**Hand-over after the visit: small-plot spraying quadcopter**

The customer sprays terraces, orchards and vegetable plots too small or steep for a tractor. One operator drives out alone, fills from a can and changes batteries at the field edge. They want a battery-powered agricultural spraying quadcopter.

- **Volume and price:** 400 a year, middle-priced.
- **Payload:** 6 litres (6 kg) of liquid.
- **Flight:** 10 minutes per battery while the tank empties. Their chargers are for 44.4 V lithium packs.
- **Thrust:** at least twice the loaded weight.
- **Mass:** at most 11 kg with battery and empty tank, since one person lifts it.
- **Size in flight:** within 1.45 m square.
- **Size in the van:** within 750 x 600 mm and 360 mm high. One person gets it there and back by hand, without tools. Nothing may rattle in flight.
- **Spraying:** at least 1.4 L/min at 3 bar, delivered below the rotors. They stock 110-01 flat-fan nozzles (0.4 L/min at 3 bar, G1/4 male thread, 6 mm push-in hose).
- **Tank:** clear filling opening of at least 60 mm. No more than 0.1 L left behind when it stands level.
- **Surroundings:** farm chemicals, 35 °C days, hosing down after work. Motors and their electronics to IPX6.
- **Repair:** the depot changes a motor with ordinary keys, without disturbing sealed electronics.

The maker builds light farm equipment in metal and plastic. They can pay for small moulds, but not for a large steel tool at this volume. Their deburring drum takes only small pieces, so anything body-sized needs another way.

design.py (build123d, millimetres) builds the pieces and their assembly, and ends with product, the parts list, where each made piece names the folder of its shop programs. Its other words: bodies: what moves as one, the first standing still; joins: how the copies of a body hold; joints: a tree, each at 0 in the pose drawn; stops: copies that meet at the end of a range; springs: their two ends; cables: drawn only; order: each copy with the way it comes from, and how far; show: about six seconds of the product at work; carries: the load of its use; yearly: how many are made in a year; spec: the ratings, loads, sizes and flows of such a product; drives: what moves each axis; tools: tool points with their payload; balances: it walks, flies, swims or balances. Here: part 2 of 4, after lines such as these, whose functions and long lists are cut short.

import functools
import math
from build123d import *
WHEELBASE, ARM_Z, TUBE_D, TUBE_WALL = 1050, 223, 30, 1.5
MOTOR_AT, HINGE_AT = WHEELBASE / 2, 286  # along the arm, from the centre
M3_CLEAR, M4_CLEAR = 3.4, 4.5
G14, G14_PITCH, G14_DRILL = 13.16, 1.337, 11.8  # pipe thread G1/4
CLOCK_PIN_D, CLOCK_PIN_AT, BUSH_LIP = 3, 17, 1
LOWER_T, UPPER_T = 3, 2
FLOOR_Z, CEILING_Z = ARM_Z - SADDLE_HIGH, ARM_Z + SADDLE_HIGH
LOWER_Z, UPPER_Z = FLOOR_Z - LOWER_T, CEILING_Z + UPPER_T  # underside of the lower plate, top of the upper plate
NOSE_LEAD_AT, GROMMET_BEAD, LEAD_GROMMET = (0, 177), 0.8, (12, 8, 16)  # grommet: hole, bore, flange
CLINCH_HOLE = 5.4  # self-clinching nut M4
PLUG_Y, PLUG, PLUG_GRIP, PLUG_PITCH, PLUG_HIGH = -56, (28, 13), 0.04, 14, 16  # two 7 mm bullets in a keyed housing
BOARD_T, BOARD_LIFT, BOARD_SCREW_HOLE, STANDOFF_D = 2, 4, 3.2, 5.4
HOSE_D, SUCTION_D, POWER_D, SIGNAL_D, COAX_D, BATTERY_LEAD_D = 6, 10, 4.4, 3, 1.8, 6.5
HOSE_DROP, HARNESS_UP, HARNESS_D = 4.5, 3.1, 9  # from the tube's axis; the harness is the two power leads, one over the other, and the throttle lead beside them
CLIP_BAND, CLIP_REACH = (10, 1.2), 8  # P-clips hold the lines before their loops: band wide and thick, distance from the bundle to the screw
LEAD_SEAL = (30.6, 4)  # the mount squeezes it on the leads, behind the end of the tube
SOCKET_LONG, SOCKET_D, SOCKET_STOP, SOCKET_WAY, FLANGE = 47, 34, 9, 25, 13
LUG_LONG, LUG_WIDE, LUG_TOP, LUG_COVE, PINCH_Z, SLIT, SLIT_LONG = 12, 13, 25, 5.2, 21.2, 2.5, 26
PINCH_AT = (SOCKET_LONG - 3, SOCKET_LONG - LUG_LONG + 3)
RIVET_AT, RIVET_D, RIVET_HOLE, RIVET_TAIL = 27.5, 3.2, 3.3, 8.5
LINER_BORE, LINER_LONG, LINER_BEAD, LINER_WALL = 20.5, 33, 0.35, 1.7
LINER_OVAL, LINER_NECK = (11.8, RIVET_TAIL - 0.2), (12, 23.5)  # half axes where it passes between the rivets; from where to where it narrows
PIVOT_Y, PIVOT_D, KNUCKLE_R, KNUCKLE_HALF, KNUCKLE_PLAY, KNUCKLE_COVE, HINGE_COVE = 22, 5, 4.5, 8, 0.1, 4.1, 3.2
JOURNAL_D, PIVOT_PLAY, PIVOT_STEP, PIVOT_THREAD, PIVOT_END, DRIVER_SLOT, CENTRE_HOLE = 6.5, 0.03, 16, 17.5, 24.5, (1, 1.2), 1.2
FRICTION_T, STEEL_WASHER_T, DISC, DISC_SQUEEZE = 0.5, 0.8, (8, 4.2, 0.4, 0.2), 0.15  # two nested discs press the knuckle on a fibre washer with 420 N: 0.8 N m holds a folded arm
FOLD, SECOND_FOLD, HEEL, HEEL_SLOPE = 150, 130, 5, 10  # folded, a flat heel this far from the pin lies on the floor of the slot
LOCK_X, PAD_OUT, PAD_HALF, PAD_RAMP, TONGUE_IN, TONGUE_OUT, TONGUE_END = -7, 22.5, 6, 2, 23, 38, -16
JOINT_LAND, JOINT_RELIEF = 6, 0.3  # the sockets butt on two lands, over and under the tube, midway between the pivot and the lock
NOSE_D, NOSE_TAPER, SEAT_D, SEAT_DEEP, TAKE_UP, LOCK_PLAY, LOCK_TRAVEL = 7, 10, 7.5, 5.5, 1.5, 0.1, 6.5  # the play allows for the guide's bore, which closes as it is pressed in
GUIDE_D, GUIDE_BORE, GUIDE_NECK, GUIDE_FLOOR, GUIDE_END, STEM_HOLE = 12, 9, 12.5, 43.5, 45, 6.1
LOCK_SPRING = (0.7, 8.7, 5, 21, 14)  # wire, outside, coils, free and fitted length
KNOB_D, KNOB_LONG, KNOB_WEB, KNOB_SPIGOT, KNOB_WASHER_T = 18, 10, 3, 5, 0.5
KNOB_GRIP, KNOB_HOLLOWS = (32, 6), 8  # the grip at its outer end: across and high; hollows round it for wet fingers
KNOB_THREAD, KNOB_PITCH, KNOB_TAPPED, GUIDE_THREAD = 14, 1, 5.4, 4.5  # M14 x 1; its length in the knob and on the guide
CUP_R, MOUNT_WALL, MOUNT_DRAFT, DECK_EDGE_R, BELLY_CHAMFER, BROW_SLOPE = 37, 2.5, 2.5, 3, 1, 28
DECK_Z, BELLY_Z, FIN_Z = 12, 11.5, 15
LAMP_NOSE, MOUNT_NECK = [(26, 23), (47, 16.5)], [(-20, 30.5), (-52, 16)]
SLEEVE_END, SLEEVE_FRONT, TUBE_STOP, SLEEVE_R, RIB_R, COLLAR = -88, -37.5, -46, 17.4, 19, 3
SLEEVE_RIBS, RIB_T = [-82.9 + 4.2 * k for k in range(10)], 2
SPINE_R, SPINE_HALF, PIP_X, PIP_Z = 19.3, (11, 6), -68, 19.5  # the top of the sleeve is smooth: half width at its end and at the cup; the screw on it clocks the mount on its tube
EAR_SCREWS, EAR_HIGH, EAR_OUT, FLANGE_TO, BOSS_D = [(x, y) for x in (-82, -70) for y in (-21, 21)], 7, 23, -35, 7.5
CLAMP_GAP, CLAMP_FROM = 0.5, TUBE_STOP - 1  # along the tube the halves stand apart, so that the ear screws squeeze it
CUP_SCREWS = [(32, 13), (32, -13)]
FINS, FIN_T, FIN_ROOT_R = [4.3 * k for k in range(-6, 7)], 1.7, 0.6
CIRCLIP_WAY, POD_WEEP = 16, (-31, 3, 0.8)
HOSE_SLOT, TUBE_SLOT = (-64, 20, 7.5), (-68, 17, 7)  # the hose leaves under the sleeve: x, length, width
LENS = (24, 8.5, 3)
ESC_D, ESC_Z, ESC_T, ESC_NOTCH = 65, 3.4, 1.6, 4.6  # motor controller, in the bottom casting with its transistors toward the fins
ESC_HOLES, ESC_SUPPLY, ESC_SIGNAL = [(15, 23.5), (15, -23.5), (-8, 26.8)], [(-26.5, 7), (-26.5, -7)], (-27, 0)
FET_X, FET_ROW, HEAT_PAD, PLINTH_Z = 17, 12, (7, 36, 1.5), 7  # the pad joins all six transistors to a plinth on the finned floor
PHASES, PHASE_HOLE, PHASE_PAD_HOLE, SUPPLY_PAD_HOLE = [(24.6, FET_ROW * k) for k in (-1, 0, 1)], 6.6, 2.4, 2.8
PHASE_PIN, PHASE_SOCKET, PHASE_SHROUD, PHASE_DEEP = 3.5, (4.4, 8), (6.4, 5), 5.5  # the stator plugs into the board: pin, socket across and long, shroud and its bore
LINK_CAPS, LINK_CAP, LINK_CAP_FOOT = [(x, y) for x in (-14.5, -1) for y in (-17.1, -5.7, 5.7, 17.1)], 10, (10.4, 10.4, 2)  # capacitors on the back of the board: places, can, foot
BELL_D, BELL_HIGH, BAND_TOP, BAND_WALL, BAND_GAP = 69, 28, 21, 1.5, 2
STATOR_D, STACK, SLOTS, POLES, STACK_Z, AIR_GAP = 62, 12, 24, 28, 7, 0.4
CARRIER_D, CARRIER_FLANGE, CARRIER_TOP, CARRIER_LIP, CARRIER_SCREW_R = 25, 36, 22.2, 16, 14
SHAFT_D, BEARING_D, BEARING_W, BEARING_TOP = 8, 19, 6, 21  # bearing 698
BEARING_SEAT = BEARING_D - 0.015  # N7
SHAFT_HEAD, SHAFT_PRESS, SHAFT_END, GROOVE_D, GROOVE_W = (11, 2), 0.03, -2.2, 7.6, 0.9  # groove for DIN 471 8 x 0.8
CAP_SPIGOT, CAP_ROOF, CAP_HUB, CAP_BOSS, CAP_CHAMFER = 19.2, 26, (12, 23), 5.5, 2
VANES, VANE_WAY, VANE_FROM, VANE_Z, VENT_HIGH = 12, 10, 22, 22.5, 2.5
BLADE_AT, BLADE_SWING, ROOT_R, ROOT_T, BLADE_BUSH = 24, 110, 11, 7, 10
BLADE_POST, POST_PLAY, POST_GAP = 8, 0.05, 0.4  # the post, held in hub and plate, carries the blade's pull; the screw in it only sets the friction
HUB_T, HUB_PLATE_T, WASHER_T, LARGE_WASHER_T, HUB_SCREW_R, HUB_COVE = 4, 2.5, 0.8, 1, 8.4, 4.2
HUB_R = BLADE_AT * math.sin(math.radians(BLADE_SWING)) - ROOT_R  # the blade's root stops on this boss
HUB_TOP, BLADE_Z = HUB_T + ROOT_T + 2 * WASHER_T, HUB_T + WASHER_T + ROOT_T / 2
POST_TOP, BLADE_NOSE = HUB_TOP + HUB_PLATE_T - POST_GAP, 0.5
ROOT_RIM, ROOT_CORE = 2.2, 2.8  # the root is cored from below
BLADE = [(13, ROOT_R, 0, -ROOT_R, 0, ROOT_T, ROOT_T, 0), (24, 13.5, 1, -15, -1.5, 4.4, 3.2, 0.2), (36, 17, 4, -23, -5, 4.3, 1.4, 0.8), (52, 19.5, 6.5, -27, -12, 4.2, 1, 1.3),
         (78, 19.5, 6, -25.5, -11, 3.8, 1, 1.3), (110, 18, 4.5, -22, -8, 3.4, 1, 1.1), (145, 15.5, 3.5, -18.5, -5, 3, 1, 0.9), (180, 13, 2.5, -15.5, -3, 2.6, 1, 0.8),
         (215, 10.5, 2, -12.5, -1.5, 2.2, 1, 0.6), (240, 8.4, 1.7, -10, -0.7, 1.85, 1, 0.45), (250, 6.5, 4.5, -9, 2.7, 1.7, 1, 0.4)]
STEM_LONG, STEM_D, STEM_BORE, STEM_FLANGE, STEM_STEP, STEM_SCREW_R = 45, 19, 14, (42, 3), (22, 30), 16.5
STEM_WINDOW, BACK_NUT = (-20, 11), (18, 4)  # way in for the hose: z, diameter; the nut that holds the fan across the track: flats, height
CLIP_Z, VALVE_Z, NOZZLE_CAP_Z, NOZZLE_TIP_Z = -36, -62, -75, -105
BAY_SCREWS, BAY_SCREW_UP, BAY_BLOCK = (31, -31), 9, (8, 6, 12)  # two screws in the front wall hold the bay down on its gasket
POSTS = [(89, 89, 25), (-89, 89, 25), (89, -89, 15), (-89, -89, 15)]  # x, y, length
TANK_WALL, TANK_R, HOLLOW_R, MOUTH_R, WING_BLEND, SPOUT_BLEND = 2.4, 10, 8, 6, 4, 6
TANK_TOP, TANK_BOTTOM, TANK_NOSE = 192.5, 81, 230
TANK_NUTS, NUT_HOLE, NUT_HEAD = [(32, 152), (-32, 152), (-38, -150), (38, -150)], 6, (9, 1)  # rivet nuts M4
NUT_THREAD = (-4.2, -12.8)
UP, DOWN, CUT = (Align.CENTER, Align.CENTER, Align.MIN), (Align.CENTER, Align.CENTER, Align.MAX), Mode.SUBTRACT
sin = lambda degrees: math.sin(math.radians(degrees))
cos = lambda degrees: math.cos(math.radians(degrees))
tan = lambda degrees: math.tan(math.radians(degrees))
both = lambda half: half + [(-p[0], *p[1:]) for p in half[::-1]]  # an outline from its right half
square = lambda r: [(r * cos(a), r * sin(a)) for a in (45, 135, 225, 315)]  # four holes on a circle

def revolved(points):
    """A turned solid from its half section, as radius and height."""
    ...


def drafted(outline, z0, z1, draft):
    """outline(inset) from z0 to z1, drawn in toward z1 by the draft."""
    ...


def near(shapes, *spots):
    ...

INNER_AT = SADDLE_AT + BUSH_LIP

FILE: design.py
INNER_LONG, INNER_RIVET, INNER_PIN = HINGE_AT - SOCKET_STOP - INNER_AT, HINGE_AT - RIVET_AT - INNER_AT, CLOCK_PIN_AT - BUSH_LIP
TUBE_END = TUBE_STOP - LEAD_SEAL[1]
OUTER_LONG = MOTOR_AT + TUBE_END - HINGE_AT - SOCKET_STOP


def arm_tube(long, rivet_at, pin_at, pin_side):
    with BuildPart() as tube:
        with BuildSketch(Plane.YZ):
            Circle(TUBE_D / 2)
            Circle(TUBE_D / 2 - TUBE_WALL, mode=CUT)
        extrude(amount=long)
        with Locations(Plane((rivet_at, 0, 0), z_dir=(0, 1, 0))):
            Cylinder(RIVET_HOLE / 2, 2 * TUBE_D, mode=CUT)
        with Locations((pin_at, 0, pin_side * TUBE_D / 2)):
            Cylinder(CLOCK_PIN_D / 2 + 0.15, 6, mode=CUT)
    return tube.part


def make_inner_arm():
    return arm_tube(INNER_LONG, INNER_RIVET, INNER_PIN, -1)


def make_outer_arm():
    with BuildPart() as arm:
        add(arm_tube(OUTER_LONG, RIVET_AT - SOCKET_STOP, OUTER_LONG + PIP_X - TUBE_END, 1))
        with BuildSketch(Plane((OUTER_LONG + TUBE_SLOT[0] - TUBE_END, 0, 0))):
            SlotOverall(*TUBE_SLOT[1:])
        extrude(amount=-TUBE_D, mode=CUT)
    return arm.part


def socket_section(*bars):
    """The sleeve with its pinch lug, and any bars (y0, y1, half height) across it, coved for the cutter."""
    r = SOCKET_D / 2
    with BuildSketch() as section:
        Circle(r)
        Rectangle(LUG_WIDE, LUG_TOP, align=(Align.CENTER, Align.MIN))
        fillet(section.vertices().group_by(Axis.Y)[-1], 2)
        fillet([v for v in section.vertices() if abs(abs(v.X) - LUG_WIDE / 2) < 0.01 and v.Y < r], LUG_COVE)
        for y0, y1, half in bars:
            with Locations((y0, 0)):
                Rectangle(y1 - y0, 2 * half, align=(Align.MIN, Align.CENTER))
        coves = [v for v in section.vertices() if abs(math.hypot(v.X, v.Y) - r) < 0.01 and any(abs(abs(v.Y) - half) < 0.01 and y0 < v.X < y1 for y0, y1, half in bars)]
        if coves:
            fillet(coves, HINGE_COVE)
    return section.sketch


def socket_sleeve(way, flange):
    """What both sockets share; way is -1 for the inner one."""
    r = SOCKET_D / 2
    with BuildPart() as sleeve:
        extrude(Plane.YZ * socket_section(), amount=SOCKET_LONG, dir=(way, 0, 0))
        add(flange)
        with Locations((0, 0, r)):
            Box(2 * (SOCKET_LONG - LUG_LONG), 2 * SOCKET_D, 10, align=UP, mode=CUT)
        bore = TUBE_D / 2 + 0.025
        with Locations(Plane((0, 0, 0), x_dir=(0, 0, -1), z_dir=(way, 0, 0))):
            add(revolved([(0, 0), (SOCKET_WAY / 2 + 0.5, 0), (SOCKET_WAY / 2, 0.5), (SOCKET_WAY / 2, SOCKET_STOP), (bore, SOCKET_STOP), (bore, SOCKET_LONG - 0.5), (bore + 0.5, SOCKET_LONG), (0, SOCKET_LONG)]), mode=CUT)
        with BuildSketch(Plane.XY.offset(10)):
            with Locations((way * SOCKET_LONG, 0)):
                SlotOverall(2 * SLIT_LONG, SLIT)
        extrude(amount=LUG_TOP, mode=CUT)
        with Locations(*[Plane((way * x, 0, PINCH_Z), z_dir=(0, -1, 0)) for x in PINCH_AT]):
            Cylinder(1.5, 2 * LUG_WIDE, mode=CUT)
            Cylinder(M3_CLEAR / 2, LUG_WIDE, align=UP, mode=CUT)
        with Locations(Plane((way * RIVET_AT, 0, 0), z_dir=(0, 1, 0))):
            Cylinder(RIVET_HOLE / 2, SOCKET_D + 2, mode=CUT)
    return sleeve.part


def knuckle_disc(way):
    """Round the pin. On the side that stands over the joint face it runs out as the cutter leaves it."""
    foot = PIVOT_Y - KNUCKLE_R
    with BuildSketch() as disc:
        with Locations((0, PIVOT_Y)):
            Circle(KNUCKLE_R)
            Rectangle(KNUCKLE_R, 4 * KNUCKLE_R, align=(Align.MIN if way > 0 else Align.MAX, Align.MAX))
        fillet(near(disc.vertices(), (0, foot)), KNUCKLE_COVE)
        with Locations((0, foot)):
            Rectangle(20, 20, align=(Align.CENTER, Align.MAX), mode=CUT)
    return disc.sketch


HEEL_Y = PIVOT_Y + HEEL / cos(HEEL_SLOPE) + FLANGE * tan(HEEL_SLOPE)
SLOT_FLOOR = Pos(0, PIVOT_Y, 0) * Rot(0, 0, HEEL_SLOPE + FOLD - 180) * Pos(0, -HEEL, 0)  # x runs along the floor, y toward the pin
SLOT_LOW, SLOT_HIGH = -KNUCKLE_HALF - KNUCKLE_PLAY, KNUCKLE_HALF + FRICTION_T


SEAT = Plane((LOCK_X + NOSE_D / 2 - SEAT_D / 2 / cos(NOSE_TAPER), -PAD_OUT, 0), x_dir=(0, 0, 1), z_dir=(-sin(NOSE_TAPER), cos(NOSE_TAPER), 0))  # it leans, so that one wall lies along the pin's cone


def inner_plan():
    with BuildSketch() as plan:
        Polygon((0, -PAD_OUT), (0, PIVOT_Y + KNUCKLE_R), (-FLANGE, PIVOT_Y + KNUCKLE_R), (-FLANGE, -PAD_OUT), align=None)
        add(knuckle_disc(-1))
    return plan.sketch


def inner_section():
    with BuildSketch() as section:
        add(socket_section((0, PIVOT_Y + KNUCKLE_R, SOCKET_D / 2), (-PAD_OUT, 0, PAD_HALF)))
        Rectangle(4 * SOCKET_D, SOCKET_D, mode=Mode.INTERSECT)
    return section.sketch


def make_inner_socket():
    r = SOCKET_D / 2
    with BuildPart() as flange:
        extrude(Plane.YZ.offset(-FLANGE) * inner_section(), amount=FLANGE + KNUCKLE_R)
        extrude(inner_plan(), amount=r, both=True, mode=Mode.INTERSECT)
    with BuildPart() as socket:
        add(socket_sleeve(-1, flange.part))
        with Locations(SLOT_FLOOR * Pos(0, 0, SLOT_LOW)):
            Box(40, 20, SLOT_HIGH - SLOT_LOW, align=(Align.CENTER, Align.MIN, Align.MIN), mode=CUT)
        with Locations((0, PIVOT_Y)):
            Cylinder(PIVOT_D / 2, SOCKET_D, align=UP, mode=CUT)
            Cylinder(JOURNAL_D / 2, SOCKET_D, align=DOWN, mode=CUT)
        with Locations(SEAT):
            Cylinder(SEAT_D / 2, PAD_OUT + 2, mode=CUT)
        with BuildSketch():
            for y0, y1 in ((-PAD_OUT, -JOINT_LAND), (JOINT_LAND, PIVOT_Y - KNUCKLE_R)):
                with Locations((0, y0)):
                    Rectangle(JOINT_RELIEF, y1 - y0, align=(Align.MAX, Align.MIN))
            Polygon((0, PAD_RAMP - PAD_OUT), (-PAD_RAMP, -PAD_OUT), (0, -PAD_OUT), align=None)
        extrude(amount=r, both=True, mode=CUT)
    return socket.part


def outer_section():
    return socket_section((-TONGUE_OUT, HEEL_Y, KNUCKLE_HALF))


def outer_plan():
    """The tongue for the lock on -y; on +y the knuckle, whose heel stops the fold."""
    start = 90 + HEEL_SLOPE + math.degrees(math.acos(KNUCKLE_R / HEEL))
    with BuildSketch() as plan:
        with BuildLine():
            knuckle = CenterArc((0, PIVOT_Y), KNUCKLE_R, start, 270 - start)
            Polyline(knuckle @ 1, (0, -TONGUE_IN), (TONGUE_END, -TONGUE_IN), (TONGUE_END, -TONGUE_OUT), (3, -TONGUE_OUT), (FLANGE, -TONGUE_IN), (FLANGE, HEEL_Y),
                     (-HEEL * sin(HEEL_SLOPE), PIVOT_Y + HEEL * cos(HEEL_SLOPE)), knuckle @ 0)
        make_face()
        fillet(plan.vertices().group_by(Axis.Y)[0], 3)
        add(knuckle_disc(1))
    return plan.sketch


def make_outer_socket():
    with BuildPart() as flange:
        extrude(Plane.YZ.offset(TONGUE_END) * outer_section(), amount=FLANGE - TONGUE_END)
        extrude(outer_plan(), amount=SOCKET_D / 2, both=True, mode=Mode.INTERSECT)
    with BuildPart() as socket:
        add(socket_sleeve(1, flange.part))
        with Locations((0, PIVOT_Y)):
            Cylinder(PIVOT_D / 2, SOCKET_D, mode=CUT)
        with Locations(Plane((LOCK_X, -TONGUE_OUT, 0), z_dir=(0, 1, 0))):
            Cylinder(GUIDE_D / 2, TONGUE_OUT - TONGUE_IN, align=UP, mode=CUT)
    return socket.part


PIVOT_R, JOURNAL_R = (PIVOT_D - PIVOT_PLAY) / 2, (JOURNAL_D - PIVOT_PLAY) / 2
PIVOT_PIN = [(1.55, PIVOT_END), (2, PIVOT_END - 0.45), (2, PIVOT_STEP), (PIVOT_R, PIVOT_STEP - 0.5), (PIVOT_R, -KNUCKLE_HALF),
             (JOURNAL_R - 0.2, -KNUCKLE_HALF), (JOURNAL_R, -KNUCKLE_HALF - 0.2), (JOURNAL_R, -SOCKET_D / 2)]


def make_pivot_pin():
    """M4 at the top. Its shoulder lifts the knuckle against the friction washer; the slot holds it while the nut is set."""
    with BuildPart() as pin:
        add(revolved([(0, PIVOT_END - CENTRE_HOLE), (CENTRE_HOLE * tan(30), PIVOT_END), *PIVOT_PIN, (0, -SOCKET_D / 2)]))
        with Locations((0, 0, -SOCKET_D / 2)):
            Box(2 * JOURNAL_D, *DRIVER_SLOT, align=UP, mode=CUT)
    return pin.part


LOCK_TIP, SPRING_FOOT, LOCK_R, LOCK_STOP = PAD_OUT - SEAT_DEEP, GUIDE_FLOOR - LOCK_SPRING[4], (GUIDE_BORE - LOCK_PLAY) / 2, GUIDE_FLOOR - LOCK_TRAVEL
KNOB_SEAT = GUIDE_END + TAKE_UP
KNOB_END = KNOB_SEAT + KNOB_WEB
KNOB_MOUTH, LOCK_END, LOCK_THREAD, GUIDE_R = KNOB_END - KNOB_LONG, KNOB_END + 0.1, 6.5, GUIDE_D / 2 + 0.02
cone = lambda z: (NOSE_D / 2 + (z - PAD_OUT) * tan(NOSE_TAPER), z)
LOCK_NOSE = [(cone(LOCK_TIP)[0] - 0.8, LOCK_TIP), cone(LOCK_TIP + 0.8), cone(PAD_OUT + TAKE_UP), (LOCK_R, TONGUE_IN + TAKE_UP + 0.2)]
LOCK_STEM = [(KNOB_SPIGOT / 2, LOCK_END), (KNOB_SPIGOT / 2, KNOB_SEAT), (3, KNOB_SEAT), (3, LOCK_STOP), (3.4, LOCK_STOP), (3.4, SPRING_FOOT), (LOCK_R, SPRING_FOOT)]
GUIDE_SHANK = [(GUIDE_R - 0.3, TONGUE_IN), (GUIDE_R, TONGUE_IN + 1), (GUIDE_R, TONGUE_OUT), (KNOB_THREAD / 2, TONGUE_OUT)]
GUIDE_HEAD = [(GUIDE_NECK / 2 - 0.4, GUIDE_END), (GUIDE_NECK / 2, GUIDE_END - 0.4), (GUIDE_NECK / 2, TONGUE_OUT + GUIDE_THREAD + 0.5), (KNOB_THREAD / 2, TONGUE_OUT + GUIDE_THREAD)]
KNOB_OUTSIDE = [(KNOB_D / 2 - 0.5, KNOB_MOUTH), (KNOB_D / 2, KNOB_MOUTH + 0.5), (KNOB_D / 2, KNOB_END - KNOB_GRIP[1]),
                (KNOB_GRIP[0] / 2 - 0.5, KNOB_END - KNOB_GRIP[1]), (KNOB_GRIP[0] / 2, KNOB_END - KNOB_GRIP[1] + 0.5), (KNOB_GRIP[0] / 2, KNOB_END - 0.8), (KNOB_GRIP[0] / 2 - 0.8, KNOB_END)]
KNOB_CORE, KNOB_HOLE = KNOB_THREAD - KNOB_PITCH, KNOB_SPIGOT + 0.2


def make_lock_pin():
    with BuildPart() as pin:
        add(revolved([(0, LOCK_TIP), *LOCK_NOSE, *LOCK_STEM[::-1], (0, LOCK_END)]))
        with Locations((0, 0, LOCK_END)):
            Cylinder(1.5, LOCK_THREAD, align=DOWN, mode=CUT)  # M3
            Cylinder(1.25, LOCK_THREAD + 1.5, align=DOWN, mode=CUT)
    return pin.part


def make_lock_guide():
    """Pressed into the tongue with retaining compound; its collar is threaded for the knob. Its floor takes the spring, and stops the pulled pin."""
    return revolved([(GUIDE_BORE / 2, TONGUE_IN), *GUIDE_SHANK, *GUIDE_HEAD[::-1], (STEM_HOLE / 2, GUIDE_END), (STEM_HOLE / 2, GUIDE_FLOOR), (GUIDE_BORE / 2, GUIDE_FLOOR)])


def make_lock_knob():
    """It turns freely on the pin. Three turns clamp a latched arm; off its thread, it pulls the pin."""
    tapped = KNOB_MOUTH + KNOB_TAPPED
    with BuildPart() as knob:
        add(revolved([(KNOB_THREAD / 2, KNOB_MOUTH), *KNOB_OUTSIDE, (KNOB_HOLE / 2, KNOB_END), (KNOB_HOLE / 2, KNOB_SEAT), (KNOB_CORE / 2, KNOB_SEAT), (KNOB_CORE / 2, tapped), (KNOB_THREAD / 2, tapped)]))
        with Locations((0, 0, KNOB_END)), PolarLocations(KNOB_GRIP[0] / 2 + 2, KNOB_HOLLOWS):
            Cylinder(4, 2 * KNOB_LONG, mode=CUT)
    return knob.part


def make_lock_spring():
    return sleeve(LOCK_SPRING[1], LOCK_SPRING[1] - 2 * LOCK_SPRING[0], LOCK_SPRING[4])


def liner_neck(inset, mouth):
    """From round to oval, between the tails of the rivets."""
    high, wide = (half - inset for half in LINER_OVAL)
    with BuildPart() as neck:
        for z, a, b in ((LINER_NECK[0], mouth, mouth), (LINER_NECK[1], high, wide), (LINER_LONG, high - 0.15, wide - 0.15)):
            with BuildSketch(Plane.XY.offset(z)):
                Ellipse(a, b)
        loft(ruled=True)
    return neck.part


def make_hinge_liner():
    """Snaps in behind the socket's shoulder, and keeps the leads and the hose off its rim and off the rivets."""
    way, bore = SOCKET_WAY / 2 - 0.05, LINER_BORE / 2
    with BuildPart() as liner:
        with BuildSketch(Plane.XZ) as section:
            Polygon((bore + 0.15, 0.2), (way - 0.1, 0.2), (way, SOCKET_STOP), (SOCKET_WAY / 2 + LINER_BEAD, SOCKET_STOP), (way - 0.2, LINER_NECK[0]), (bore, LINER_NECK[0]), align=None)
            fillet(near(section.vertices(), (bore, 0.2)), 1.7)
        revolve(axis=Axis.Z)
        add(liner_neck(0, way - 0.2))
        add(liner_neck(LINER_WALL, bore), mode=CUT)
    return liner.part


# ================================================================ Motor mount
def mount_outline(inset):
    flip = lambda points: points + [(x, -y) for x, y in points[::-1]]
    with BuildSketch() as outline:
        Circle(CUP_R)
        Polygon(*flip(LAMP_NOSE)[::-1], align=None)
        Polygon(*flip(MOUNT_NECK), align=None)
        fillet([v for v in outline.vertices() if v.X > 10 or v.X < -45], 5)
        if inset:
            offset(amount=-inset)
    return outline.sketch


def half_round(points):
    """The upper half of a turned shape about the tube's axis, from its outline as x and radius."""
    with BuildPart() as half:
        with BuildSketch():
            Polygon((points[0][0], 0), *points, (points[-1][0], 0), align=None)
        revolve(axis=Axis.X, revolution_arc=180)
    return half.part


def boss(z0, z1, d=BOSS_D):
    """A cast boss that tapers from z0 to its face at z1."""
    return revolved([(0, z0), (d / 2 + abs(z1 - z0) * tan(MOUNT_DRAFT), z0), (d / 2, z1), (0, z1)])


brow = lambda high: Plane((CUP_R - 2, 0, high), z_dir=(-sin(BROW_SLOPE), 0, -cos(BROW_SLOPE)))  # the top slopes down to the lamp


def mount_room(high, top):
    """The hollow of a casting, with the seat for the tube."""
    with BuildPart() as room:
        add(drafted(lambda inset: mount_outline(MOUNT_WALL + inset), 0, high - MOUNT_WALL, MOUNT_DRAFT + 1))
        fillet(room.faces().sort_by(Axis.Z)[-1].edges(), 1)
        split(bisect_by=Plane((TUBE_STOP + MOUNT_WALL, 0, 0), z_dir=(cos(MOUNT_DRAFT + 1), 0, -sin(MOUNT_DRAFT + 1))))
        if top:
            split(bisect_by=brow(high).offset(MOUNT_WALL))
        add(half_round([(SLEEVE_END - 30, TUBE_D / 2), (TUBE_STOP, TUBE_D / 2), (TUBE_STOP + 0.3, SOCKET_WAY / 2), (SLEEVE_FRONT - 3.5, SOCKET_WAY / 2), (SLEEVE_FRONT - 1, high - 4)]))
    return room.part


def mount_half(high, top):
    """What the top and the bottom casting share, with the parting on z = 0."""
    with BuildPart() as half:
        add(drafted(mount_outline, 0, high, MOUNT_DRAFT))
        rim = half.faces().sort_by(Axis.Z)[-1].edges()
        if top:
            fillet(rim, DECK_EDGE_R)
            split(bisect_by=brow(high))
        else:
            chamfer(rim, BELLY_CHAMFER)
        ribs = [(x + dx, r) for x in SLEEVE_RIBS for dx, r in ((-0.3, SLEEVE_R), (0.1, RIB_R), (RIB_T - 0.1, RIB_R), (RIB_T + 0.3, SLEEVE_R))]
        add(half_round([(SLEEVE_END, RIB_R), (SLEEVE_END + COLLAR, RIB_R), (SLEEVE_END + COLLAR + 0.4, SLEEVE_R), *ribs, (SLEEVE_FRONT - 2, SLEEVE_R), (SLEEVE_FRONT + 1, high - 2)]))
        with Locations((SLEEVE_END, 0)):
            Box(FLANGE_TO - SLEEVE_END, 2 * EAR_OUT, MOUNT_WALL, align=(Align.MIN, Align.CENTER, Align.MIN))  # the flange runs out into the neck
        with Locations(*EAR_SCREWS):
            add(boss(0, EAR_HIGH))
        split(bisect_by=Plane((SLEEVE_END, 0, 0), z_dir=(cos(1.5), 0, -sin(1.5))))
        add(mount_room(high, top), mode=CUT)
        with Locations((CLAMP_FROM, 0)):
            Box(-SLEEVE_END, 2 * CUP_R, CLAMP_GAP, align=(Align.MAX, Align.CENTER, Align.CENTER), mode=CUT)
    return half.part


def heat_outline(grow):
    with BuildSketch() as outline:
        RectangleRounded(HEAT_PAD[0] + 2 * grow, HEAT_PAD[1] + 2 * grow, 1 + grow)
    return outline.sketch


def sleeve_spine():
    wide, narrow = SPINE_HALF
    with BuildPart() as spine:
        with BuildSketch():
            Polygon((SLEEVE_END + 1, -wide), (SLEEVE_FRONT + 3, -narrow), (SLEEVE_FRONT + 3, narrow), (SLEEVE_END + 1, wide), align=None)
        extrude(amount=PIP_Z, taper=MOUNT_DRAFT)
        add(half_round([(SLEEVE_END, SPINE_R), (SLEEVE_FRONT - 3, SPINE_R), (SLEEVE_FRONT + 2, DECK_Z - 1)]), mode=Mode.INTERSECT)
        with Locations((PIP_X, 0)):
            add(boss(SLEEVE_R, PIP_Z))
        add(half_round([(SLEEVE_END, SLEEVE_R - 1), (SLEEVE_FRONT - 2.5, SLEEVE_R - 1), (SLEEVE_FRONT, DECK_Z - 1), (SLEEVE_FRONT + 4, DECK_Z - 1)]), mode=CUT)
    return spine.part


def pod_weep():
    x, wide, high = POD_WEEP
    with BuildPart() as notch:
        with Locations((x, 0)):
            Box(wide, 2 * CUP_R, high, align=UP)
    return notch.part


@functools.cache
def top_casting():
    """It lifts off with the motor once its six screws are out, which bares the motor's screws and the circlip."""
    with BuildPart() as top:
        add(mount_half(DECK_Z, True))
        with Locations(*CUP_SCREWS):
            add(boss(DECK_Z - 1, 0, BOSS_D - 1))
        pilot = CARRIER_FLANGE / 2 + 0.1
        add(revolved([(pilot, DECK_Z), (pilot + 2.2, DECK_Z), (pilot + 2, DECK_Z + 1), (pilot + 0.2, DECK_Z + 1)]))  # centres the motor
        add(sleeve_spine())
        add(boss(DECK_Z, DECK_Z - MOUNT_WALL, CIRCLIP_WAY), mode=CUT)
        add(pod_weep(), mode=CUT)
    return top.part


def make_mount_top():
    with BuildPart() as top:
        add(top_casting())
        with Locations(*EAR_SCREWS, *square(CARRIER_SCREW_R)):
            Cylinder(M3_CLEAR / 2, DECK_Z, align=UP, mode=CUT)
        with Locations(*CUP_SCREWS):
            Cylinder(1.5, DECK_Z, align=UP, mode=CUT)
        with Locations((PIP_X, 0)):
            Cylinder(1.5, PIP_Z, align=UP, mode=CUT)
        with Locations(*PHASES):
            Cylinder(PHASE_HOLE / 2, DECK_Z, align=UP, mode=CUT)
    return top.part


def lens_outline(grow):
    half, deep = LENS[0] / 2 + grow, LENS[1] + grow
    with BuildSketch() as outline:
        Polygon((half, 0), (half - deep * tan(5), deep), (deep * tan(5) - half, deep), (-half, 0), align=None)
    return outline.sketch


def hose_outline(grow):
    with BuildSketch() as outline:
        with Locations((HOSE_SLOT[0], 0)):
            SlotOverall(HOSE_SLOT[1] + 2 * grow, HOSE_SLOT[2] + 2 * grow)
    return outline.sketch


def belly_openings():
    with BuildPart() as openings:
        add(drafted(lambda inset: hose_outline(0.4 - inset), TUBE_D / 2 - 2, RIB_R + 1, MOUNT_DRAFT + 1))
        extrude(Plane.YZ.offset(LAMP_NOSE[1][0] - 5) * lens_outline(0.1), amount=30)
    return openings.part


@functools.cache
def bottom_casting():
    """Drawn with its fins up; it is fitted turned over."""
    with BuildPart() as fins:
        with BuildSketch(Plane.XZ) as comb:
            with Locations((0, BELLY_Z)):
                Rectangle(2 * CUP_R, 2, align=(Align.CENTER, Align.MAX))
            with Locations(*[(x, 0) for x in FINS]):
                Polygon(*both([(FIN_T / 2 + 0.16, BELLY_Z), (FIN_T / 2, FIN_Z)]), align=None)
            fillet([v for v in comb.vertices() if abs(v.Y - BELLY_Z) < 0.01 and abs(v.X) < CUP_R - 1], FIN_ROOT_R)
        extrude(amount=CUP_R, both=True)
        add(revolved([(0, BELLY_Z - 1.5), (CUP_R - 0.8, BELLY_Z - 1.5), (CUP_R - 1.1, FIN_Z), (0, FIN_Z)]), mode=Mode.INTERSECT)
    with BuildPart() as bottom:
        add(mount_half(BELLY_Z, False))
        add(fins.part)
        with Locations(*square(STEM_SCREW_R), *ESC_HOLES):
            add(boss(BELLY_Z - 1, FIN_Z))
        with Locations(*ESC_HOLES):
            add(boss(BELLY_Z - 1, ESC_Z + ESC_T, BOSS_D - 1))
        with Locations((FET_X, 0)):
            add(drafted(lambda inset: heat_outline(0.4 - inset), BELLY_Z - 1, PLINTH_Z, MOUNT_DRAFT + 2))
        with Locations(*CUP_SCREWS):
            add(boss(BELLY_Z - 1, 0, BOSS_D - 1))
        with Locations(*[(x, y, BELLY_Z) for x, y in CUP_SCREWS]):
            Cone(4.3, 4.7, 5, align=UP, mode=CUT)  # room for the screw heads between the fins
        add(belly_openings(), mode=CUT)
    return bottom.part


ESC_THREAD, ESC_DRILLED = 7.3, 8.3


def make_mount_bottom():
    with BuildPart() as bottom:
        add(bottom_casting())
        with Locations(*CUP_SCREWS):
            Cylinder(M3_CLEAR / 2, FIN_Z, align=UP, mode=CUT)
        with Locations(*EAR_SCREWS):
            Cylinder(1.5, EAR_HIGH, align=UP, mode=CUT)
        with Locations(*square(STEM_SCREW_R)):
            Cylinder(1.5, FIN_Z, align=UP, mode=CUT)
        with Locations(*[(x, y, ESC_Z + ESC_T) for x, y in ESC_HOLES]):
            Cylinder(1.5, ESC_THREAD, align=UP, mode=CUT)
            Cylinder(1.25, ESC_DRILLED, align=UP, mode=CUT)
    return bottom.part


def make_lamp_lens():
    with BuildPart() as lens:
        extrude(lens_outline(0), amount=LENS[2])
    return lens.part


def controller_outline():
    with BuildSketch() as outline:
        Circle(ESC_D / 2)
        with Locations(*CUP_SCREWS):
            Circle(ESC_NOTCH, mode=CUT)
        fillet([v for v in outline.vertices() if abs(abs(v.Y) - CUP_SCREWS[0][1]) < ESC_NOTCH + 0.1 and abs(math.hypot(v.X, v.Y) - ESC_D / 2) < 0.01], 1)
    return outline.sketch


def make_motor_controller():
    with BuildPart() as board:
        with BuildSketch():
            add(controller_outline())
            for holes, d in ((ESC_HOLES, BOARD_SCREW_HOLE), (ESC_SUPPLY, SUPPLY_PAD_HOLE), (PHASES, PHASE_PAD_HOLE)):
                with Locations(*holes):
                    Circle(d / 2, mode=CUT)
        extrude(amount=ESC_T)
    return board.part


ESC_LEADS = [(x, y, ESC_Z - d / 2, d) for (x, y), d in zip([*ESC_SUPPLY, ESC_SIGNAL], (POWER_D, POWER_D, SIGNAL_D))]  # end and diameter, on the back of the board


def make_lead_seal():
    """It grips the leads, so that no pull reaches their joints, and dams the potting."""
    with BuildPart() as seal:
        with BuildSketch():
            Circle(LEAD_SEAL[0] / 2)
            for x, y, z, d in ESC_LEADS:
                with Locations((y, z)):
                    Circle(d / 2, mode=CUT)
        extrude(amount=LEAD_SEAL[1])
    return seal.part


def make_potting():
    """Poured into the bottom casting up to its rim, once the stem's screws close its floor: it seals the board and its joints, and is clear for the lamp"""
    with BuildPart() as potting:
        add(mount_room(BELLY_Z, False))
        split(bisect_by=Plane.YZ.offset(TUBE_STOP))
        split(bisect_by=Plane.YZ.offset(LAMP_NOSE[1][0] - LENS[2]), keep=Keep.BOTTOM)
        add(bottom_casting(), mode=CUT)
        extrude(Plane.XY.offset(ESC_Z) * controller_outline(), amount=ESC_T, mode=CUT)
        extrude(Plane((FET_X, 0, ESC_Z + ESC_T)) * heat_outline(0), amount=PLINTH_Z - ESC_Z - ESC_T, mode=CUT)
        with Locations(*[(x, y, ESC_Z) for x, y in ESC_HOLES]):
            Cylinder(2.75, ESC_Z, align=DOWN, mode=CUT)  # screw heads
        with Locations(*[(x, y, ESC_Z) for x, y in LINK_CAPS]):
            Box(*LINK_CAP_FOOT, align=DOWN, mode=CUT)
            Cylinder(LINK_CAP / 2, ESC_Z, align=DOWN, mode=CUT)
        with Locations(*PHASES):
            Cylinder(PHASE_SOCKET[0] / 2, ESC_Z, align=UP, mode=CUT)
        for x, y, z, d in ESC_LEADS:
            with Locations(Plane((x, y, z), z_dir=(-1, 0, 0))):
                Cylinder(d / 2 + 0.05, CUP_R, align=UP, mode=CUT)
    return potting.part


# ================================================================ Motor
BAND_IN = BELL_D / 2 - BAND_WALL
CARRIER_OUTSIDE = [(CARRIER_FLANGE / 2 - 0.5, 0), (CARRIER_FLANGE / 2, 0.5), (CARRIER_FLANGE / 2, STACK_Z), (CARRIER_D / 2 - 0.02, STACK_Z), (CARRIER_D / 2 - 0.02, CARRIER_TOP - 0.5), (CARRIER_D / 2 - 0.52, CARRIER_TOP)]
CARRIER_INSIDE = [(BEARING_SEAT / 2 + 0.4, 0), (BEARING_SEAT / 2, 0.4), (BEARING_SEAT / 2, BEARING_TOP), (CARRIER_LIP / 2, BEARING_TOP), (CARRIER_LIP / 2, CARRIER_TOP)]

def make_stator_carrier():
    with BuildPart() as carrier:
        add(revolved(CARRIER_OUTSIDE + CARRIER_INSIDE[::-1]))
        with Locations(*square(CARRIER_SCREW_R)):
            Cylinder(1.5, STACK_Z, align=UP, mode=CUT)
    return carrier.part


SPACER = (BEARING_D - 0.1, 16, BEARING_TOP - 2 * BEARING_W)  # outside, bore, length


def make_bearing_spacer():
    with BuildPart() as spacer:
        Cylinder(SPACER[0] / 2, SPACER[2], align=UP)
        Cylinder(SPACER[1] / 2, SPACER[2], align=UP, mode=CUT)
    return spacer.part


SEAT_R = (SHAFT_D + SHAFT_PRESS) / 2
SHAFT_OUTSIDE = [(SHAFT_D / 2 - 0.4, SHAFT_END), (SHAFT_D / 2, SHAFT_END + 0.4), (SHAFT_D / 2, BEARING_TOP), (SEAT_R, BEARING_TOP + 0.5), (SEAT_R, BELL_HIGH),
                 (SHAFT_HEAD[0] / 2, BELL_HIGH), (SHAFT_HEAD[0] / 2, BELL_HIGH + SHAFT_HEAD[1])]


def make_motor_shaft():
    """Its head holds the bell against the thrust and centres the hub."""
    with BuildPart() as shaft:
        add(revolved([(0, SHAFT_END), *SHAFT_OUTSIDE, (0, SHAFT_OUTSIDE[-1][1])]))
        add(revolved([(GROOVE_D / 2, 0), (GROOVE_D / 2, -GROOVE_W), (SHAFT_D, -GROOVE_W), (SHAFT_D, 0)]), mode=CUT)
    return shaft.part


CAP_OUTSIDE = [(BAND_IN - 0.42, CAP_SPIGOT), (BAND_IN - 0.02, CAP_SPIGOT + 0.4), (BAND_IN - 0.02, BAND_TOP), (BELL_D / 2, BAND_TOP), (BELL_D / 2, BELL_HIGH - CAP_CHAMFER), (BELL_D / 2 - CAP_CHAMFER, BELL_HIGH)]
CAP_RECESS = BAND_IN - 1.6
VANE_RUN = (VANE_FROM - VANE_WAY / 2, CAP_RECESS - VANE_WAY / 2)  # the middle of a channel, from radius to radius


def make_bell_cap():
    with BuildPart() as cap:
        add(revolved([*CAP_OUTSIDE, (SHAFT_D / 2, BELL_HIGH), (SHAFT_D / 2, BEARING_TOP), (CAP_BOSS, BEARING_TOP), (CAP_BOSS, CAP_HUB[1]), CAP_HUB,
                      (CAP_HUB[0], CAP_ROOF), (VANE_FROM, CAP_ROOF), (VANE_FROM, VANE_Z), (CAP_RECESS, VANE_Z), (CAP_RECESS, CAP_SPIGOT)]))
        with BuildSketch(Plane.XY.offset(CAP_ROOF)):
            with PolarLocations(sum(VANE_RUN) / 2, VANES):
                SlotCenterToCenter(VANE_RUN[1] - VANE_RUN[0], VANE_WAY)
        extrude(amount=VANE_Z - CAP_ROOF, mode=CUT)  # channels between the vanes
        with BuildSketch(Plane.XY.offset(BAND_TOP + VENT_HIGH)):
            with PolarLocations(VANE_RUN[1], VANES):
                Rectangle(VANE_WAY, VANE_WAY, align=(Align.MIN, Align.CENTER))
        extrude(amount=-BAND_TOP, mode=CUT)  # their slots in the rim
        with Locations(*square(HUB_SCREW_R)):
            Cylinder(1.5, BELL_HIGH, align=UP, mode=CUT)
    return cap.part


# ================================================================ Propeller
def hub_outline():
    with BuildSketch() as outline:
        SlotCenterToCenter(2 * BLADE_AT, 2 * ROOT_R)
        Circle(HUB_R)
        fillet([v for v in outline.vertices() if abs(v.X) < HUB_R], HUB_COVE)
    return outline.sketch


def make_hub():
    with BuildPart() as hub:
        extrude(hub_outline(), amount=HUB_T)
        Cylinder(HUB_R, HUB_TOP, align=UP)
        Cylinder(SHAFT_HEAD[0] / 2 + 0.025, HUB_TOP, align=UP, mode=CUT)
        with Locations(*square(HUB_SCREW_R)):
            Cylinder(M3_CLEAR / 2, HUB_TOP, align=UP, mode=CUT)
        with Locations((BLADE_AT, 0), (-BLADE_AT, 0)):
            Cylinder((BLADE_POST - POST_PLAY) / 2, POST_TOP, align=UP)
            Cylinder(2, POST_TOP, align=UP, mode=CUT)
    return hub.part


def hub_plate(post_hole):
    with BuildPart() as plate:
        with BuildSketch():
            add(hub_outline())
            with Locations(*square(HUB_SCREW_R)):
                Circle(M3_CLEAR / 2, mode=CUT)
            with Locations((BLADE_AT, 0), (-BLADE_AT, 0)):
                Circle(post_hole / 2, mode=CUT)
        extrude(amount=HUB_PLATE_T)
    return plate.part


def make_hub_plate():
    return hub_plate(BLADE_POST)


def blade_section(x, y0, z0, y1, z1, thick, land, camber, hand):
    """A cambered section between the rounded leading edge and the trailing edge."""
    shares = [max(0.02, min(BLADE_NOSE, thick - land)) / (y0 - y1), 0.08, 0.17, 0.3, 0.5, 0.72, 1]
    fullness = [0, 0.52, 0.86, 1, 0.86, 0.54, 0]
    point = lambda f, dz: Vector(x, hand * (y0 + (y1 - y0) * f), z0 + (z1 - z0) * f + 4 * camber * f * (1 - f) + dz)
    upper = [point(f, land / 2 + (thick - land) * g * 0.9) for f, g in zip(shares, fullness)]
    lower = [point(f, -land / 2 - (thick - land) * g * 0.1) for f, g in zip(shares, fullness)]
    steps = list(range(len(shares)))
    return Wire([Edge.make_spline(upper, parameters=steps), Edge.make_line(upper[-1], lower[-1]), Edge.make_spline(lower[::-1], parameters=steps), Edge.make_spline([lower[0], point(0, 0), upper[0]], parameters=steps[:3])])


def evenly(rows, count):
    """Rows at even steps of their first column, on smooth curves through the given ones."""
    rates = [[(v - u) / (b[0] - a[0]) for u, v in zip(a, b)] for a, b in zip(rows, rows[1:])]
    slopes = [rates[0], *([2 * p * q / (p + q) if p * q > 0 else 0 for p, q in zip(a, b)] for a, b in zip(rates, rates[1:])), rates[-1]]
    out = []
    for n in range(count):
        x = rows[0][0] + (rows[-1][0] - rows[0][0]) * n / (count - 1)
        k = max(i for i, row in enumerate(rows[:-1]) if row[0] <= x)
        h = rows[k + 1][0] - rows[k][0]
        t = (x - rows[k][0]) / h
        out.append([(1 + 2 * t) * (1 - t) ** 2 * a + t * (1 - t) ** 2 * h * p + t * t * (3 - 2 * t) * b + t * t * (t - 1) * h * q for a, b, p, q in zip(rows[k], rows[k + 1], slopes[k], slopes[k + 1])])
    return out


def root_core():
    with BuildPart() as core:
        with BuildSketch(Plane.XY.offset(ROOT_CORE - ROOT_T / 2)):
            SlotCenterPoint((BLADE[0][0] / 2, 0), (0, 0), 2 * (ROOT_R - ROOT_RIM))
            Circle(BLADE_BUSH / 2 + ROOT_RIM, mode=CUT)
        extrude(amount=-ROOT_T)
    return core.part


@functools.cache
def blade(hand):
    with BuildPart() as part:
        add(Solid.make_loft([blade_section(*station, hand) for station in evenly(BLADE, 25)]))
        with BuildSketch():
            Circle(ROOT_R)
            Rectangle(BLADE[0][0], 2 * ROOT_R, align=(Align.MIN, Align.CENTER))
            Circle(BLADE_BUSH / 2, mode=CUT)
        extrude(amount=ROOT_T / 2, both=True)
        add(root_core(), mode=CUT)
    return part.part


def make_blade_anticlockwise():
    return blade(1)


def make_blade_clockwise():
    return blade(-1)


# ================================================================ Nozzle stem
stem_r = lambda z: STEM_D / 2 + (z + STEM_LONG) * tan(0.6)
STEM_THREAD = 10


def stem_moulding():
    flange, step = STEM_FLANGE, STEM_STEP
    with BuildPart() as stem:
        add(revolved([(STEM_BORE / 2 + 2, 0), (flange[0] / 2, 0), (flange[0] / 2 - 0.1, -flange[1]), (step[0] / 2, -flange[1]), (step[0] / 2 - 0.4, -step[1] + 1), (stem_r(-step[1]), -step[1]),
                      (stem_r(-STEM_LONG), -STEM_LONG), (G14_DRILL / 2 - 0.15, -STEM_LONG), (G14_DRILL / 2, -STEM_LONG + STEM_THREAD + 3), (STEM_BORE / 2 - 0.3, -STEM_LONG + STEM_THREAD + 7), (STEM_BORE / 2, -flange[1] - 4)]))
        with Locations(*square(STEM_SCREW_R)):
            Cylinder(M3_CLEAR / 2, flange[1], align=DOWN, mode=CUT)
    return stem.part


def make_nozzle_stem():
    with BuildPart() as stem:
        add(stem_moulding())
        with Locations((0, 0, -STEM_LONG)):
            Cylinder(G14 / 2, STEM_THREAD, align=UP, mode=CUT)
            Cylinder(G14_DRILL / 2, STEM_THREAD + 3, align=UP, mode=CUT)
        with Locations(Plane((0, 0, STEM_WINDOW[0]), z_dir=(-1, 0, 0))):
            Cylinder(STEM_WINDOW[1] / 2, STEM_D, align=UP, mode=CUT)
    return stem.part


# ================================================================ Fasteners and bearings, bought
def screw(d, length, head, key):
    """head: its half section from the shank to the top; key: size and depth of the hexagon socket."""
    with BuildPart() as part:
        add(revolved([(0, -length), (d / 2 - 0.35, -length), (d / 2, 0.35 - length), *head, (0, head[-1][1])]))
        with BuildSketch(Plane.XY.offset(head[-1][1])):
            RegularPolygon(key[0] / 2, 6, major_radius=False)
        extrude(amount=-key[1], mode=CUT)
    return part.part


def cap_screw(d, length):
    r = {3: 2.75, 4: 3.5}[d]
    return screw(d, length, [(d / 2, 0), (r, 0), (r, 0.9 * d), (r - 0.25, d)], ({3: 2.5, 4: 3}[d], 0.55 * d))  # ISO 4762


def button_screw(length, d=3):
    return screw(d, length, [(d / 2, 0), (0.95 * d, 0), (0.95 * d, 0.1 * d), (0.8 * d, 0.33 * d), (0.47 * d, 0.55 * d)], ({3: 2, 4: 2.5}[d], d / 3))  # ISO 7380


def sleeve(outside, bore, length):
    with BuildPart() as part:
        Cylinder(outside / 2, length, align=UP)
        Cylinder(bore / 2, length, align=UP, mode=CUT)
    return part.part


def dowel(d, length):
    with BuildPart() as pin:
        Cylinder(d / 2, length, align=UP)
        chamfer(pin.edges().filter_by(GeomType.CIRCLE), 0.1 * d)
    return pin.part


def make_screw_m3x8(): return cap_screw(3, 8)
def make_screw_m3x10(): return cap_screw(3, 10)
def make_screw_m3x12(): return cap_screw(3, 12)
def make_screw_m3x20(): return cap_screw(3, 20)
def make_screw_m3x25(): return cap_screw(3, 25)
def make_screw_m3x30(): return cap_screw(3, 30)
def make_screw_m4x10(): return cap_screw(4, 10)
def make_screw_m4x14(): return cap_screw(4, 14)
def make_screw_m4x25(): return cap_screw(4, 25)
def make_button_screw_m3x6(): return button_screw(6)
def make_button_screw_m3x8(): return button_screw(8)
def make_button_screw_m4x8(): return button_screw(8, 4)
def make_button_screw_m4x14(): return button_screw(14, 4)
def make_bay_screw(): return button_screw(8)
def make_knob_screw(): return button_screw(6)
def make_knob_washer(): return sleeve(7, 3.2, KNOB_WASHER_T)
def make_clock_pin(): return dowel(CLOCK_PIN_D, 5)
def make_blade_washer(): return sleeve(16, BLADE_POST + 0.2, WASHER_T)
def make_blade_bush(): return sleeve(BLADE_BUSH, BLADE_POST, ROOT_T)
def make_large_washer(): return sleeve(12, 4.3, LARGE_WASHER_T)
def make_steel_washer(): return sleeve(9, 4.3, STEEL_WASHER_T)
def make_friction_washer(): return sleeve(2 * KNUCKLE_R, PIVOT_D + 0.2, FRICTION_T)
def make_frame_spacer(): return sleeve(6, 3, CEILING_Z - FLOOR_Z)
def make_long_post(): return sleeve(6, 3, POSTS[0][2])
def make_short_post(): return sleeve(6, 3, POSTS[-1][2])
def make_board_post(): return sleeve(STANDOFF_D, 3, UPPER_T + BOARD_LIFT)
def make_tank_spacer(): return sleeve(8, 4.2, LOWER_Z - TANK_TOP - NUT_HEAD[1])
def make_bearing_inner_ring(): return sleeve(11.5, SHAFT_D, BEARING_W)


def make_bay_block():
    with BuildPart() as block:
        Box(*BAY_BLOCK, align=UP)
        Cylinder(1.5, BAY_SCREW_UP - 3, align=UP, mode=CUT)
        with Locations(Plane((0, 0, BAY_SCREW_UP), z_dir=(0, 1, 0))):
            Cylinder(1.5, BAY_BLOCK[1], mode=CUT)
    return block.part


def make_disc_spring():
    """Unloaded."""
    outside, bore, t, cone = DISC
    return revolved([(outside / 2, 0), (outside / 2, t), (bore / 2, t + cone), (bore / 2, cone)])


def plate_grommet(size, plate):
    """Pushed in from above until its bead springs out; its groove lies between z = 0 and the plate's thickness."""
    hole, bore, flange = (d / 2 for d in size)
    with BuildPart() as ring:
        add(revolved([(bore, -2), (hole - 0.3, -2), (hole + GROMMET_BEAD, -0.5), (hole + GROMMET_BEAD, 0), (hole, 0), (hole, plate), (flange, plate), (flange, plate + 2), (bore, plate + 2)]))
        fillet(ring.edges().group_by(Axis.Z)[0] + ring.edges().group_by(Axis.Z)[-1], 0.7)
    return ring.part


def make_upper_grommet(): return plate_grommet(LEAD_GROMMET, UPPER_T)
def make_lower_grommet(): return plate_grommet(LEAD_GROMMET, LOWER_T)


def make_clinch_nut():
    return revolved([(2, -0.9), (CLINCH_HOLE / 2, -0.9), (CLINCH_HOLE / 2, 0), (3.95, 0), (3.95, 2), (2, 2)])


def p_clip(d):
    """As screwed shut: the bundle runs along y, and the legs lie toward +x on z = 0."""
    (wide, thick), screw_at = CLIP_BAND, d / 2 + CLIP_REACH
    with BuildPart() as clip:
        with BuildSketch(Plane.XZ):
            Rectangle(screw_at + wide / 2, 2 * thick, align=(Align.MIN, Align.MIN))
            with Locations((0, thick + d / 2)):
                Circle(d / 2 + thick)
                Circle(d / 2, mode=CUT)
        extrude(amount=wide / 2, both=True)
        fillet(clip.edges().filter_by(Axis.Z).group_by(Axis.X)[-1], 4)
        with Locations((screw_at, 0)):
            Cylinder(2.2, 2 * thick, align=UP, mode=CUT)
    return clip.part


def make_harness_clip(): return p_clip(HARNESS_D)
def make_hose_clip(): return p_clip(HOSE_D)


def make_tube_bush():
    """Covers the sawn edge where the leads enter the arm."""
    seat, bore = TUBE_D / 2 - TUBE_WALL + 0.02, TUBE_D / 2 - TUBE_WALL - 1
    return revolved([(bore + 1, BUSH_LIP), (TUBE_D / 2 - 0.2, BUSH_LIP), (TUBE_D / 2 - 0.2, 0), (seat, 0), (seat, -5.5), (seat - 0.5, -6), (bore, -6), (bore, 0)])


def make_bearing_outer_ring():
    r, w = BEARING_D / 2, BEARING_W
    return revolved([(5.75, 0.3), (8, 0.3), (8, 0), (r, 0), (r, w), (8, w), (8, w - 0.3), (5.75, w - 0.3)])


def hexagon(flats, bore, high):
    with BuildPart() as nut:
        with BuildSketch():
            RegularPolygon(flats / 2, 6, major_radius=False)
            Circle(bore / 2, mode=CUT)
        extrude(amount=high)
    return nut.part


def lock_nut(d, flats):
    """ISO 10511."""
    r, high = flats / 2 - 0.15, 0.8 * d
    with BuildPart() as nut:
        add(hexagon(flats, d, high))
        add(revolved([(d / 2, high), (r, high), (r, d + 0.6), (r - 0.4, d + 1), (d / 2, d + 1)]))  # nylon insert
    return nut.part


def make_nut(): return lock_nut(3, 5.5)
def make_pivot_nut(): return lock_nut(4, 7)
def make_back_nut(): return hexagon(BACK_NUT[0], G14, BACK_NUT[1])


def make_blind_rivet():
    """As set, through the walls of socket and tube. It is set wet in sealant, which parts it from the aluminium."""
    r, grip, tail = RIVET_D / 2, (SOCKET_D - TUBE_D) / 2 + TUBE_WALL, RIVET_TAIL - SOCKET_D / 2
    return revolved([(0, 1.3), (1, 1.3), (2.2, 1.05), (3.35, 0.45), (3.35, 0), (r, 0), (r, -grip), (2.3, -grip - 0.5), (2.3, -grip - 1.3), (r, -grip - 2.3), (r, tail + 0.5), (r - 0.5, tail), (0, tail)])


def make_rivet_nut():
    """As set: its neck has folded to a collar behind the wall."""
    r, top, (start, end), back = NUT_HOLE / 2, NUT_HEAD[1], NUT_THREAD, -TANK_WALL - 0.15
    return revolved([(2.35, top), (NUT_HEAD[0] / 2, top), (NUT_HEAD[0] / 2, 0), (r, 0), (r, back), (4, back), (4, back - 1.2), (r, back - 1.2), (r, end - 0.7), (r - 0.5, end - 1.2),
                     (0, end - 1.2), (0, end), (2, end), (2, start), (2.35, start)])


def make_circlip():
    inner = GROOVE_D / 2
    with BuildPart() as ring:
        with BuildSketch():
            with Locations((0, 0.3)):
                Circle(inner + 1.2)
            with Locations((0, -0.6 * inner)):
                Rectangle(6.6, inner + 3.2, align=(Align.CENTER, Align.MAX))
            Circle(inner + 3.2, mode=Mode.INTERSECT)
            Circle(inner, mode=CUT)
            Rectangle(1.8, 12, align=(Align.CENTER, Align.MAX), mode=CUT)
            with Locations((-2.1, -5.4), (2.1, -5.4)):
                Circle(0.6, mode=CUT)
        extrude(amount=0.8)
    return ring.part


# ================================================================ Motor parts, bought
YOKE_R, TOOTH_W, SHOE_R, COIL_END = 17.5, 2.6, STATOR_D / 2 - 1.5, 2.5
LINKS_Z, SOCKET_MOUTH = STACK_Z - COIL_END - 1, PHASE_SOCKET[1] - ESC_Z - DECK_Z
TERMINAL_GAP = 0.5  # the terminal stands clear of the deck, so that the motor sits on its carrier alone


def make_stator_core():
    with BuildPart() as core:
        with BuildSketch(Plane.XY.offset(STACK_Z)):
            Circle(STATOR_D / 2)
            Circle(SHOE_R, mode=CUT)
            with PolarLocations(STATOR_D / 2, SLOTS, start_angle=180 / SLOTS):
                Rectangle(4, 1.8, mode=CUT)
            with PolarLocations(YOKE_R - 1, SLOTS):
                Rectangle(SHOE_R - YOKE_R + 1.5, TOOTH_W, align=(Align.MIN, Align.CENTER))
            Circle(YOKE_R)
            Circle(CARRIER_D / 2, mode=CUT)
        extrude(amount=STACK)
    return core.part


def make_stator_winding():
    inner, outer = CARRIER_FLANGE / 2 + 0.6, SHOE_R - 0.4
    with BuildPart() as coil:
        for r in (inner, outer):
            with BuildSketch(Plane.YZ.offset(r)):
                RectangleRounded(2 * r * tan(180 / SLOTS) - 0.4, STACK + 2 * COIL_END, 1.8)
        loft(ruled=True)
        Box(2 * STATOR_D, TOOTH_W, STACK, mode=CUT)
    with BuildPart() as winding:
        with Locations((0, 0, STACK_Z + STACK / 2)), PolarLocations(0, SLOTS):
            add(coil.part)
        with Locations((0, 0, LINKS_Z)):
            add(sleeve(2 * outer, 2 * PHASES[0][0] - 4, 2))  # laced links between the coils
        with Locations(*[(x, y, SOCKET_MOUTH - PHASE_DEEP) for x, y in PHASES]):
            add(dowel(PHASE_PIN, LINKS_Z + 1 - SOCKET_MOUTH + PHASE_DEEP))  # the three phase pins
    return winding.part


def make_stator_terminal():
    """It holds the phase pins; its shrouds pass through the deck and cover the sockets on the board."""
    (shroud, bore), end = PHASE_SHROUD, 0.5 - DECK_Z
    with BuildPart() as block:
        with BuildSketch(Plane.XY.offset(TERMINAL_GAP)):
            with Locations(PHASES[1]):
                SlotCenterToCenter(2 * FET_ROW, shroud + 1, rotation=90)
        extrude(amount=LINKS_Z - TERMINAL_GAP)
        with Locations(*[(x, y, TERMINAL_GAP) for x, y in PHASES]):
            Cylinder(shroud / 2, TERMINAL_GAP - end, align=DOWN)
        with Locations(*PHASES):
            add(revolved([(0, end), (bore / 2 + 0.4, end), (bore / 2, end + 1), (bore / 2, SOCKET_MOUTH + 0.5), (PHASE_PIN / 2, SOCKET_MOUTH + 0.5), (PHASE_PIN / 2, LINKS_Z), (0, LINKS_Z)]), mode=CUT)
    return block.part


def make_phase_socket():
    """Its tail is soldered through the board."""
    (outside, long), bore, tail = PHASE_SOCKET, (PHASE_PIN - PLUG_GRIP) / 2, PHASE_PAD_HOLE / 2 - 0.05
    return revolved([(0, -ESC_T), (tail, -ESC_T), (tail, 0), (outside / 2, 0), (outside / 2, long), (bore + 0.25, long), (bore, long - 0.5), (bore, long - PHASE_DEEP - 0.5), (0, long - PHASE_DEEP - 0.5)])


def make_magnet_ring():
    inner = STATOR_D / 2 + AIR_GAP
    with BuildPart() as ring:
        with BuildSketch(Plane.XY.offset(STACK_Z)):
            Circle(BAND_IN)
            Circle(inner, mode=CUT)
            with PolarLocations(inner, POLES):
                Rectangle(4, 1.4, mode=CUT)
        extrude(amount=STACK)
        with Locations((0, 0, BAND_GAP)):
            add(sleeve(BELL_D, 2 * BAND_IN, BAND_TOP - BAND_GAP))
    return ring.part


# ================================================================ Spray fittings, bought
NOZZLE_THREAD, NOZZLE_BACK, NOZZLE_SPIGOT = 8, BACK_NUT[1] + 1, 8
VALVE_AT, CAP_AT, TIP_AT = (z + STEM_LONG for z in (VALVE_Z, NOZZLE_CAP_Z, NOZZLE_TIP_Z))  # from the stem's end


def make_nozzle_body():
    """Thread G1/4 and a socket for the hose above, the anti-drip valve toward +x."""
    r = STEM_D / 2
    with BuildPart() as body:
        add(revolved([(0, NOZZLE_THREAD), (G14 / 2, NOZZLE_THREAD), (G14 / 2, -NOZZLE_BACK), (r - 0.5, -NOZZLE_BACK), (r - 0.5, CAP_AT), (7, CAP_AT), (7, CAP_AT - NOZZLE_SPIGOT), (0, CAP_AT - NOZZLE_SPIGOT)]))
        with Locations(Plane((0, 0, VALVE_AT), z_dir=(1, 0, 0))):
            add(revolved([(0, 0), (7.5, 0), (7.5, 13), (11, 14), (12, 16), (12, 29), (9, 34), (5, 36), (0, 36)]))
            with Locations((0, 0, 23)), PolarLocations(12, 4):
                Box(3.5, 3, 13)
            Cylinder(2, 20, align=UP, mode=CUT)
        Cylinder(HOSE_D / 2 + 0.05, NOZZLE_THREAD, align=UP, mode=CUT)
        Cylinder(2, -CAP_AT + NOZZLE_SPIGOT, align=DOWN, mode=CUT)
    return body.part


def make_nozzle_cap():
    with BuildPart() as cap:
        add(revolved([(7, CAP_AT), (12, CAP_AT), (12.5, CAP_AT - 2), (12.5, CAP_AT - 12), (10, CAP_AT - 15), (8.5, TIP_AT + 4), (4, TIP_AT + 4), (4, CAP_AT - NOZZLE_SPIGOT), (7, CAP_AT - NOZZLE_SPIGOT)]))
        with BuildSketch(Plane.YZ):
            for side in (1, -1):
                Polygon((side * 9, CAP_AT - 3), (side * 15.5, CAP_AT - 5), (side * 16.5, TIP_AT + 8), (side * 13, TIP_AT + 5), (side * 7, TIP_AT + 5), align=None)  # wings
        extrude(amount=1.8, both=True)
        with Locations((0, 0, CAP_AT - 7)), PolarLocations(12.3, 6):
            Cylinder(1.2, 10)
    return cap.part


def make_nozzle_tip():
    with BuildPart() as tip:
        add(revolved([(2, CAP_AT - NOZZLE_SPIGOT), (4, CAP_AT - NOZZLE_SPIGOT), (4, TIP_AT + 1), (3, TIP_AT), (0.45, TIP_AT), (0.45, TIP_AT + 2), (2, TIP_AT + 4)]))
        with Locations((0, 0, TIP_AT)):
            Box(10, 1, 2.4, mode=CUT)  # the slit makes a flat fan
    return tip.part


def make_stem_clip():
    bore = stem_r(CLIP_Z + 3)
    with BuildPart() as clip:
        Cylinder(bore + 1.5, 6)
        with Locations((bore + 0.5, 0)):
            Box(14, 4, 12, align=(Align.MIN, Align.CENTER, Align.CENTER))
        with Locations((bore + 7.5, 0)):
            Box(9, 4, 7, mode=CUT)
        Cylinder(bore, 6, mode=CUT)
    return clip.part


ELBOW_AXIS, ELBOW_REACH, ELBOW_THREAD, ELBOW_BORE = 16.5, 27, 7, 7
ELBOW_TUBE = Plane((0, 0, ELBOW_AXIS), z_dir=(1, 0, 0))


def make_elbow_body():
    with BuildPart() as body:
        with BuildSketch():
            RegularPolygon(9.2, 6, major_radius=False)
        extrude(amount=5.5)
        Cylinder(G14 / 2, ELBOW_THREAD, align=DOWN)
        Cylinder(9, ELBOW_AXIS, align=UP)
        with Locations(ELBOW_TUBE):
            Cylinder(8.9, ELBOW_REACH - 3, align=UP)
            Sphere(9)
            Cylinder(ELBOW_BORE / 2 + 0.1, ELBOW_REACH, align=UP, mode=CUT)
        Cylinder(ELBOW_BORE / 2, 2 * ELBOW_AXIS, mode=CUT)
        with Locations(ELBOW_TUBE.offset(6)):
            Cylinder(SUCTION_D / 2 + 0.1, ELBOW_REACH, align=UP, mode=CUT)
        with Locations(ELBOW_TUBE.offset(ELBOW_REACH - 8)):
            Cylinder(6, 5, align=UP, mode=CUT)
    return body.part


def make_elbow_collar():
    with BuildPart() as collar:
        with Locations(ELBOW_TUBE.offset(ELBOW_REACH)):
            add(revolved([(5.1, 0), (7, 0), (7, -2), (6, -2), (6, -8), (5.1, -8)]))
    return collar.part
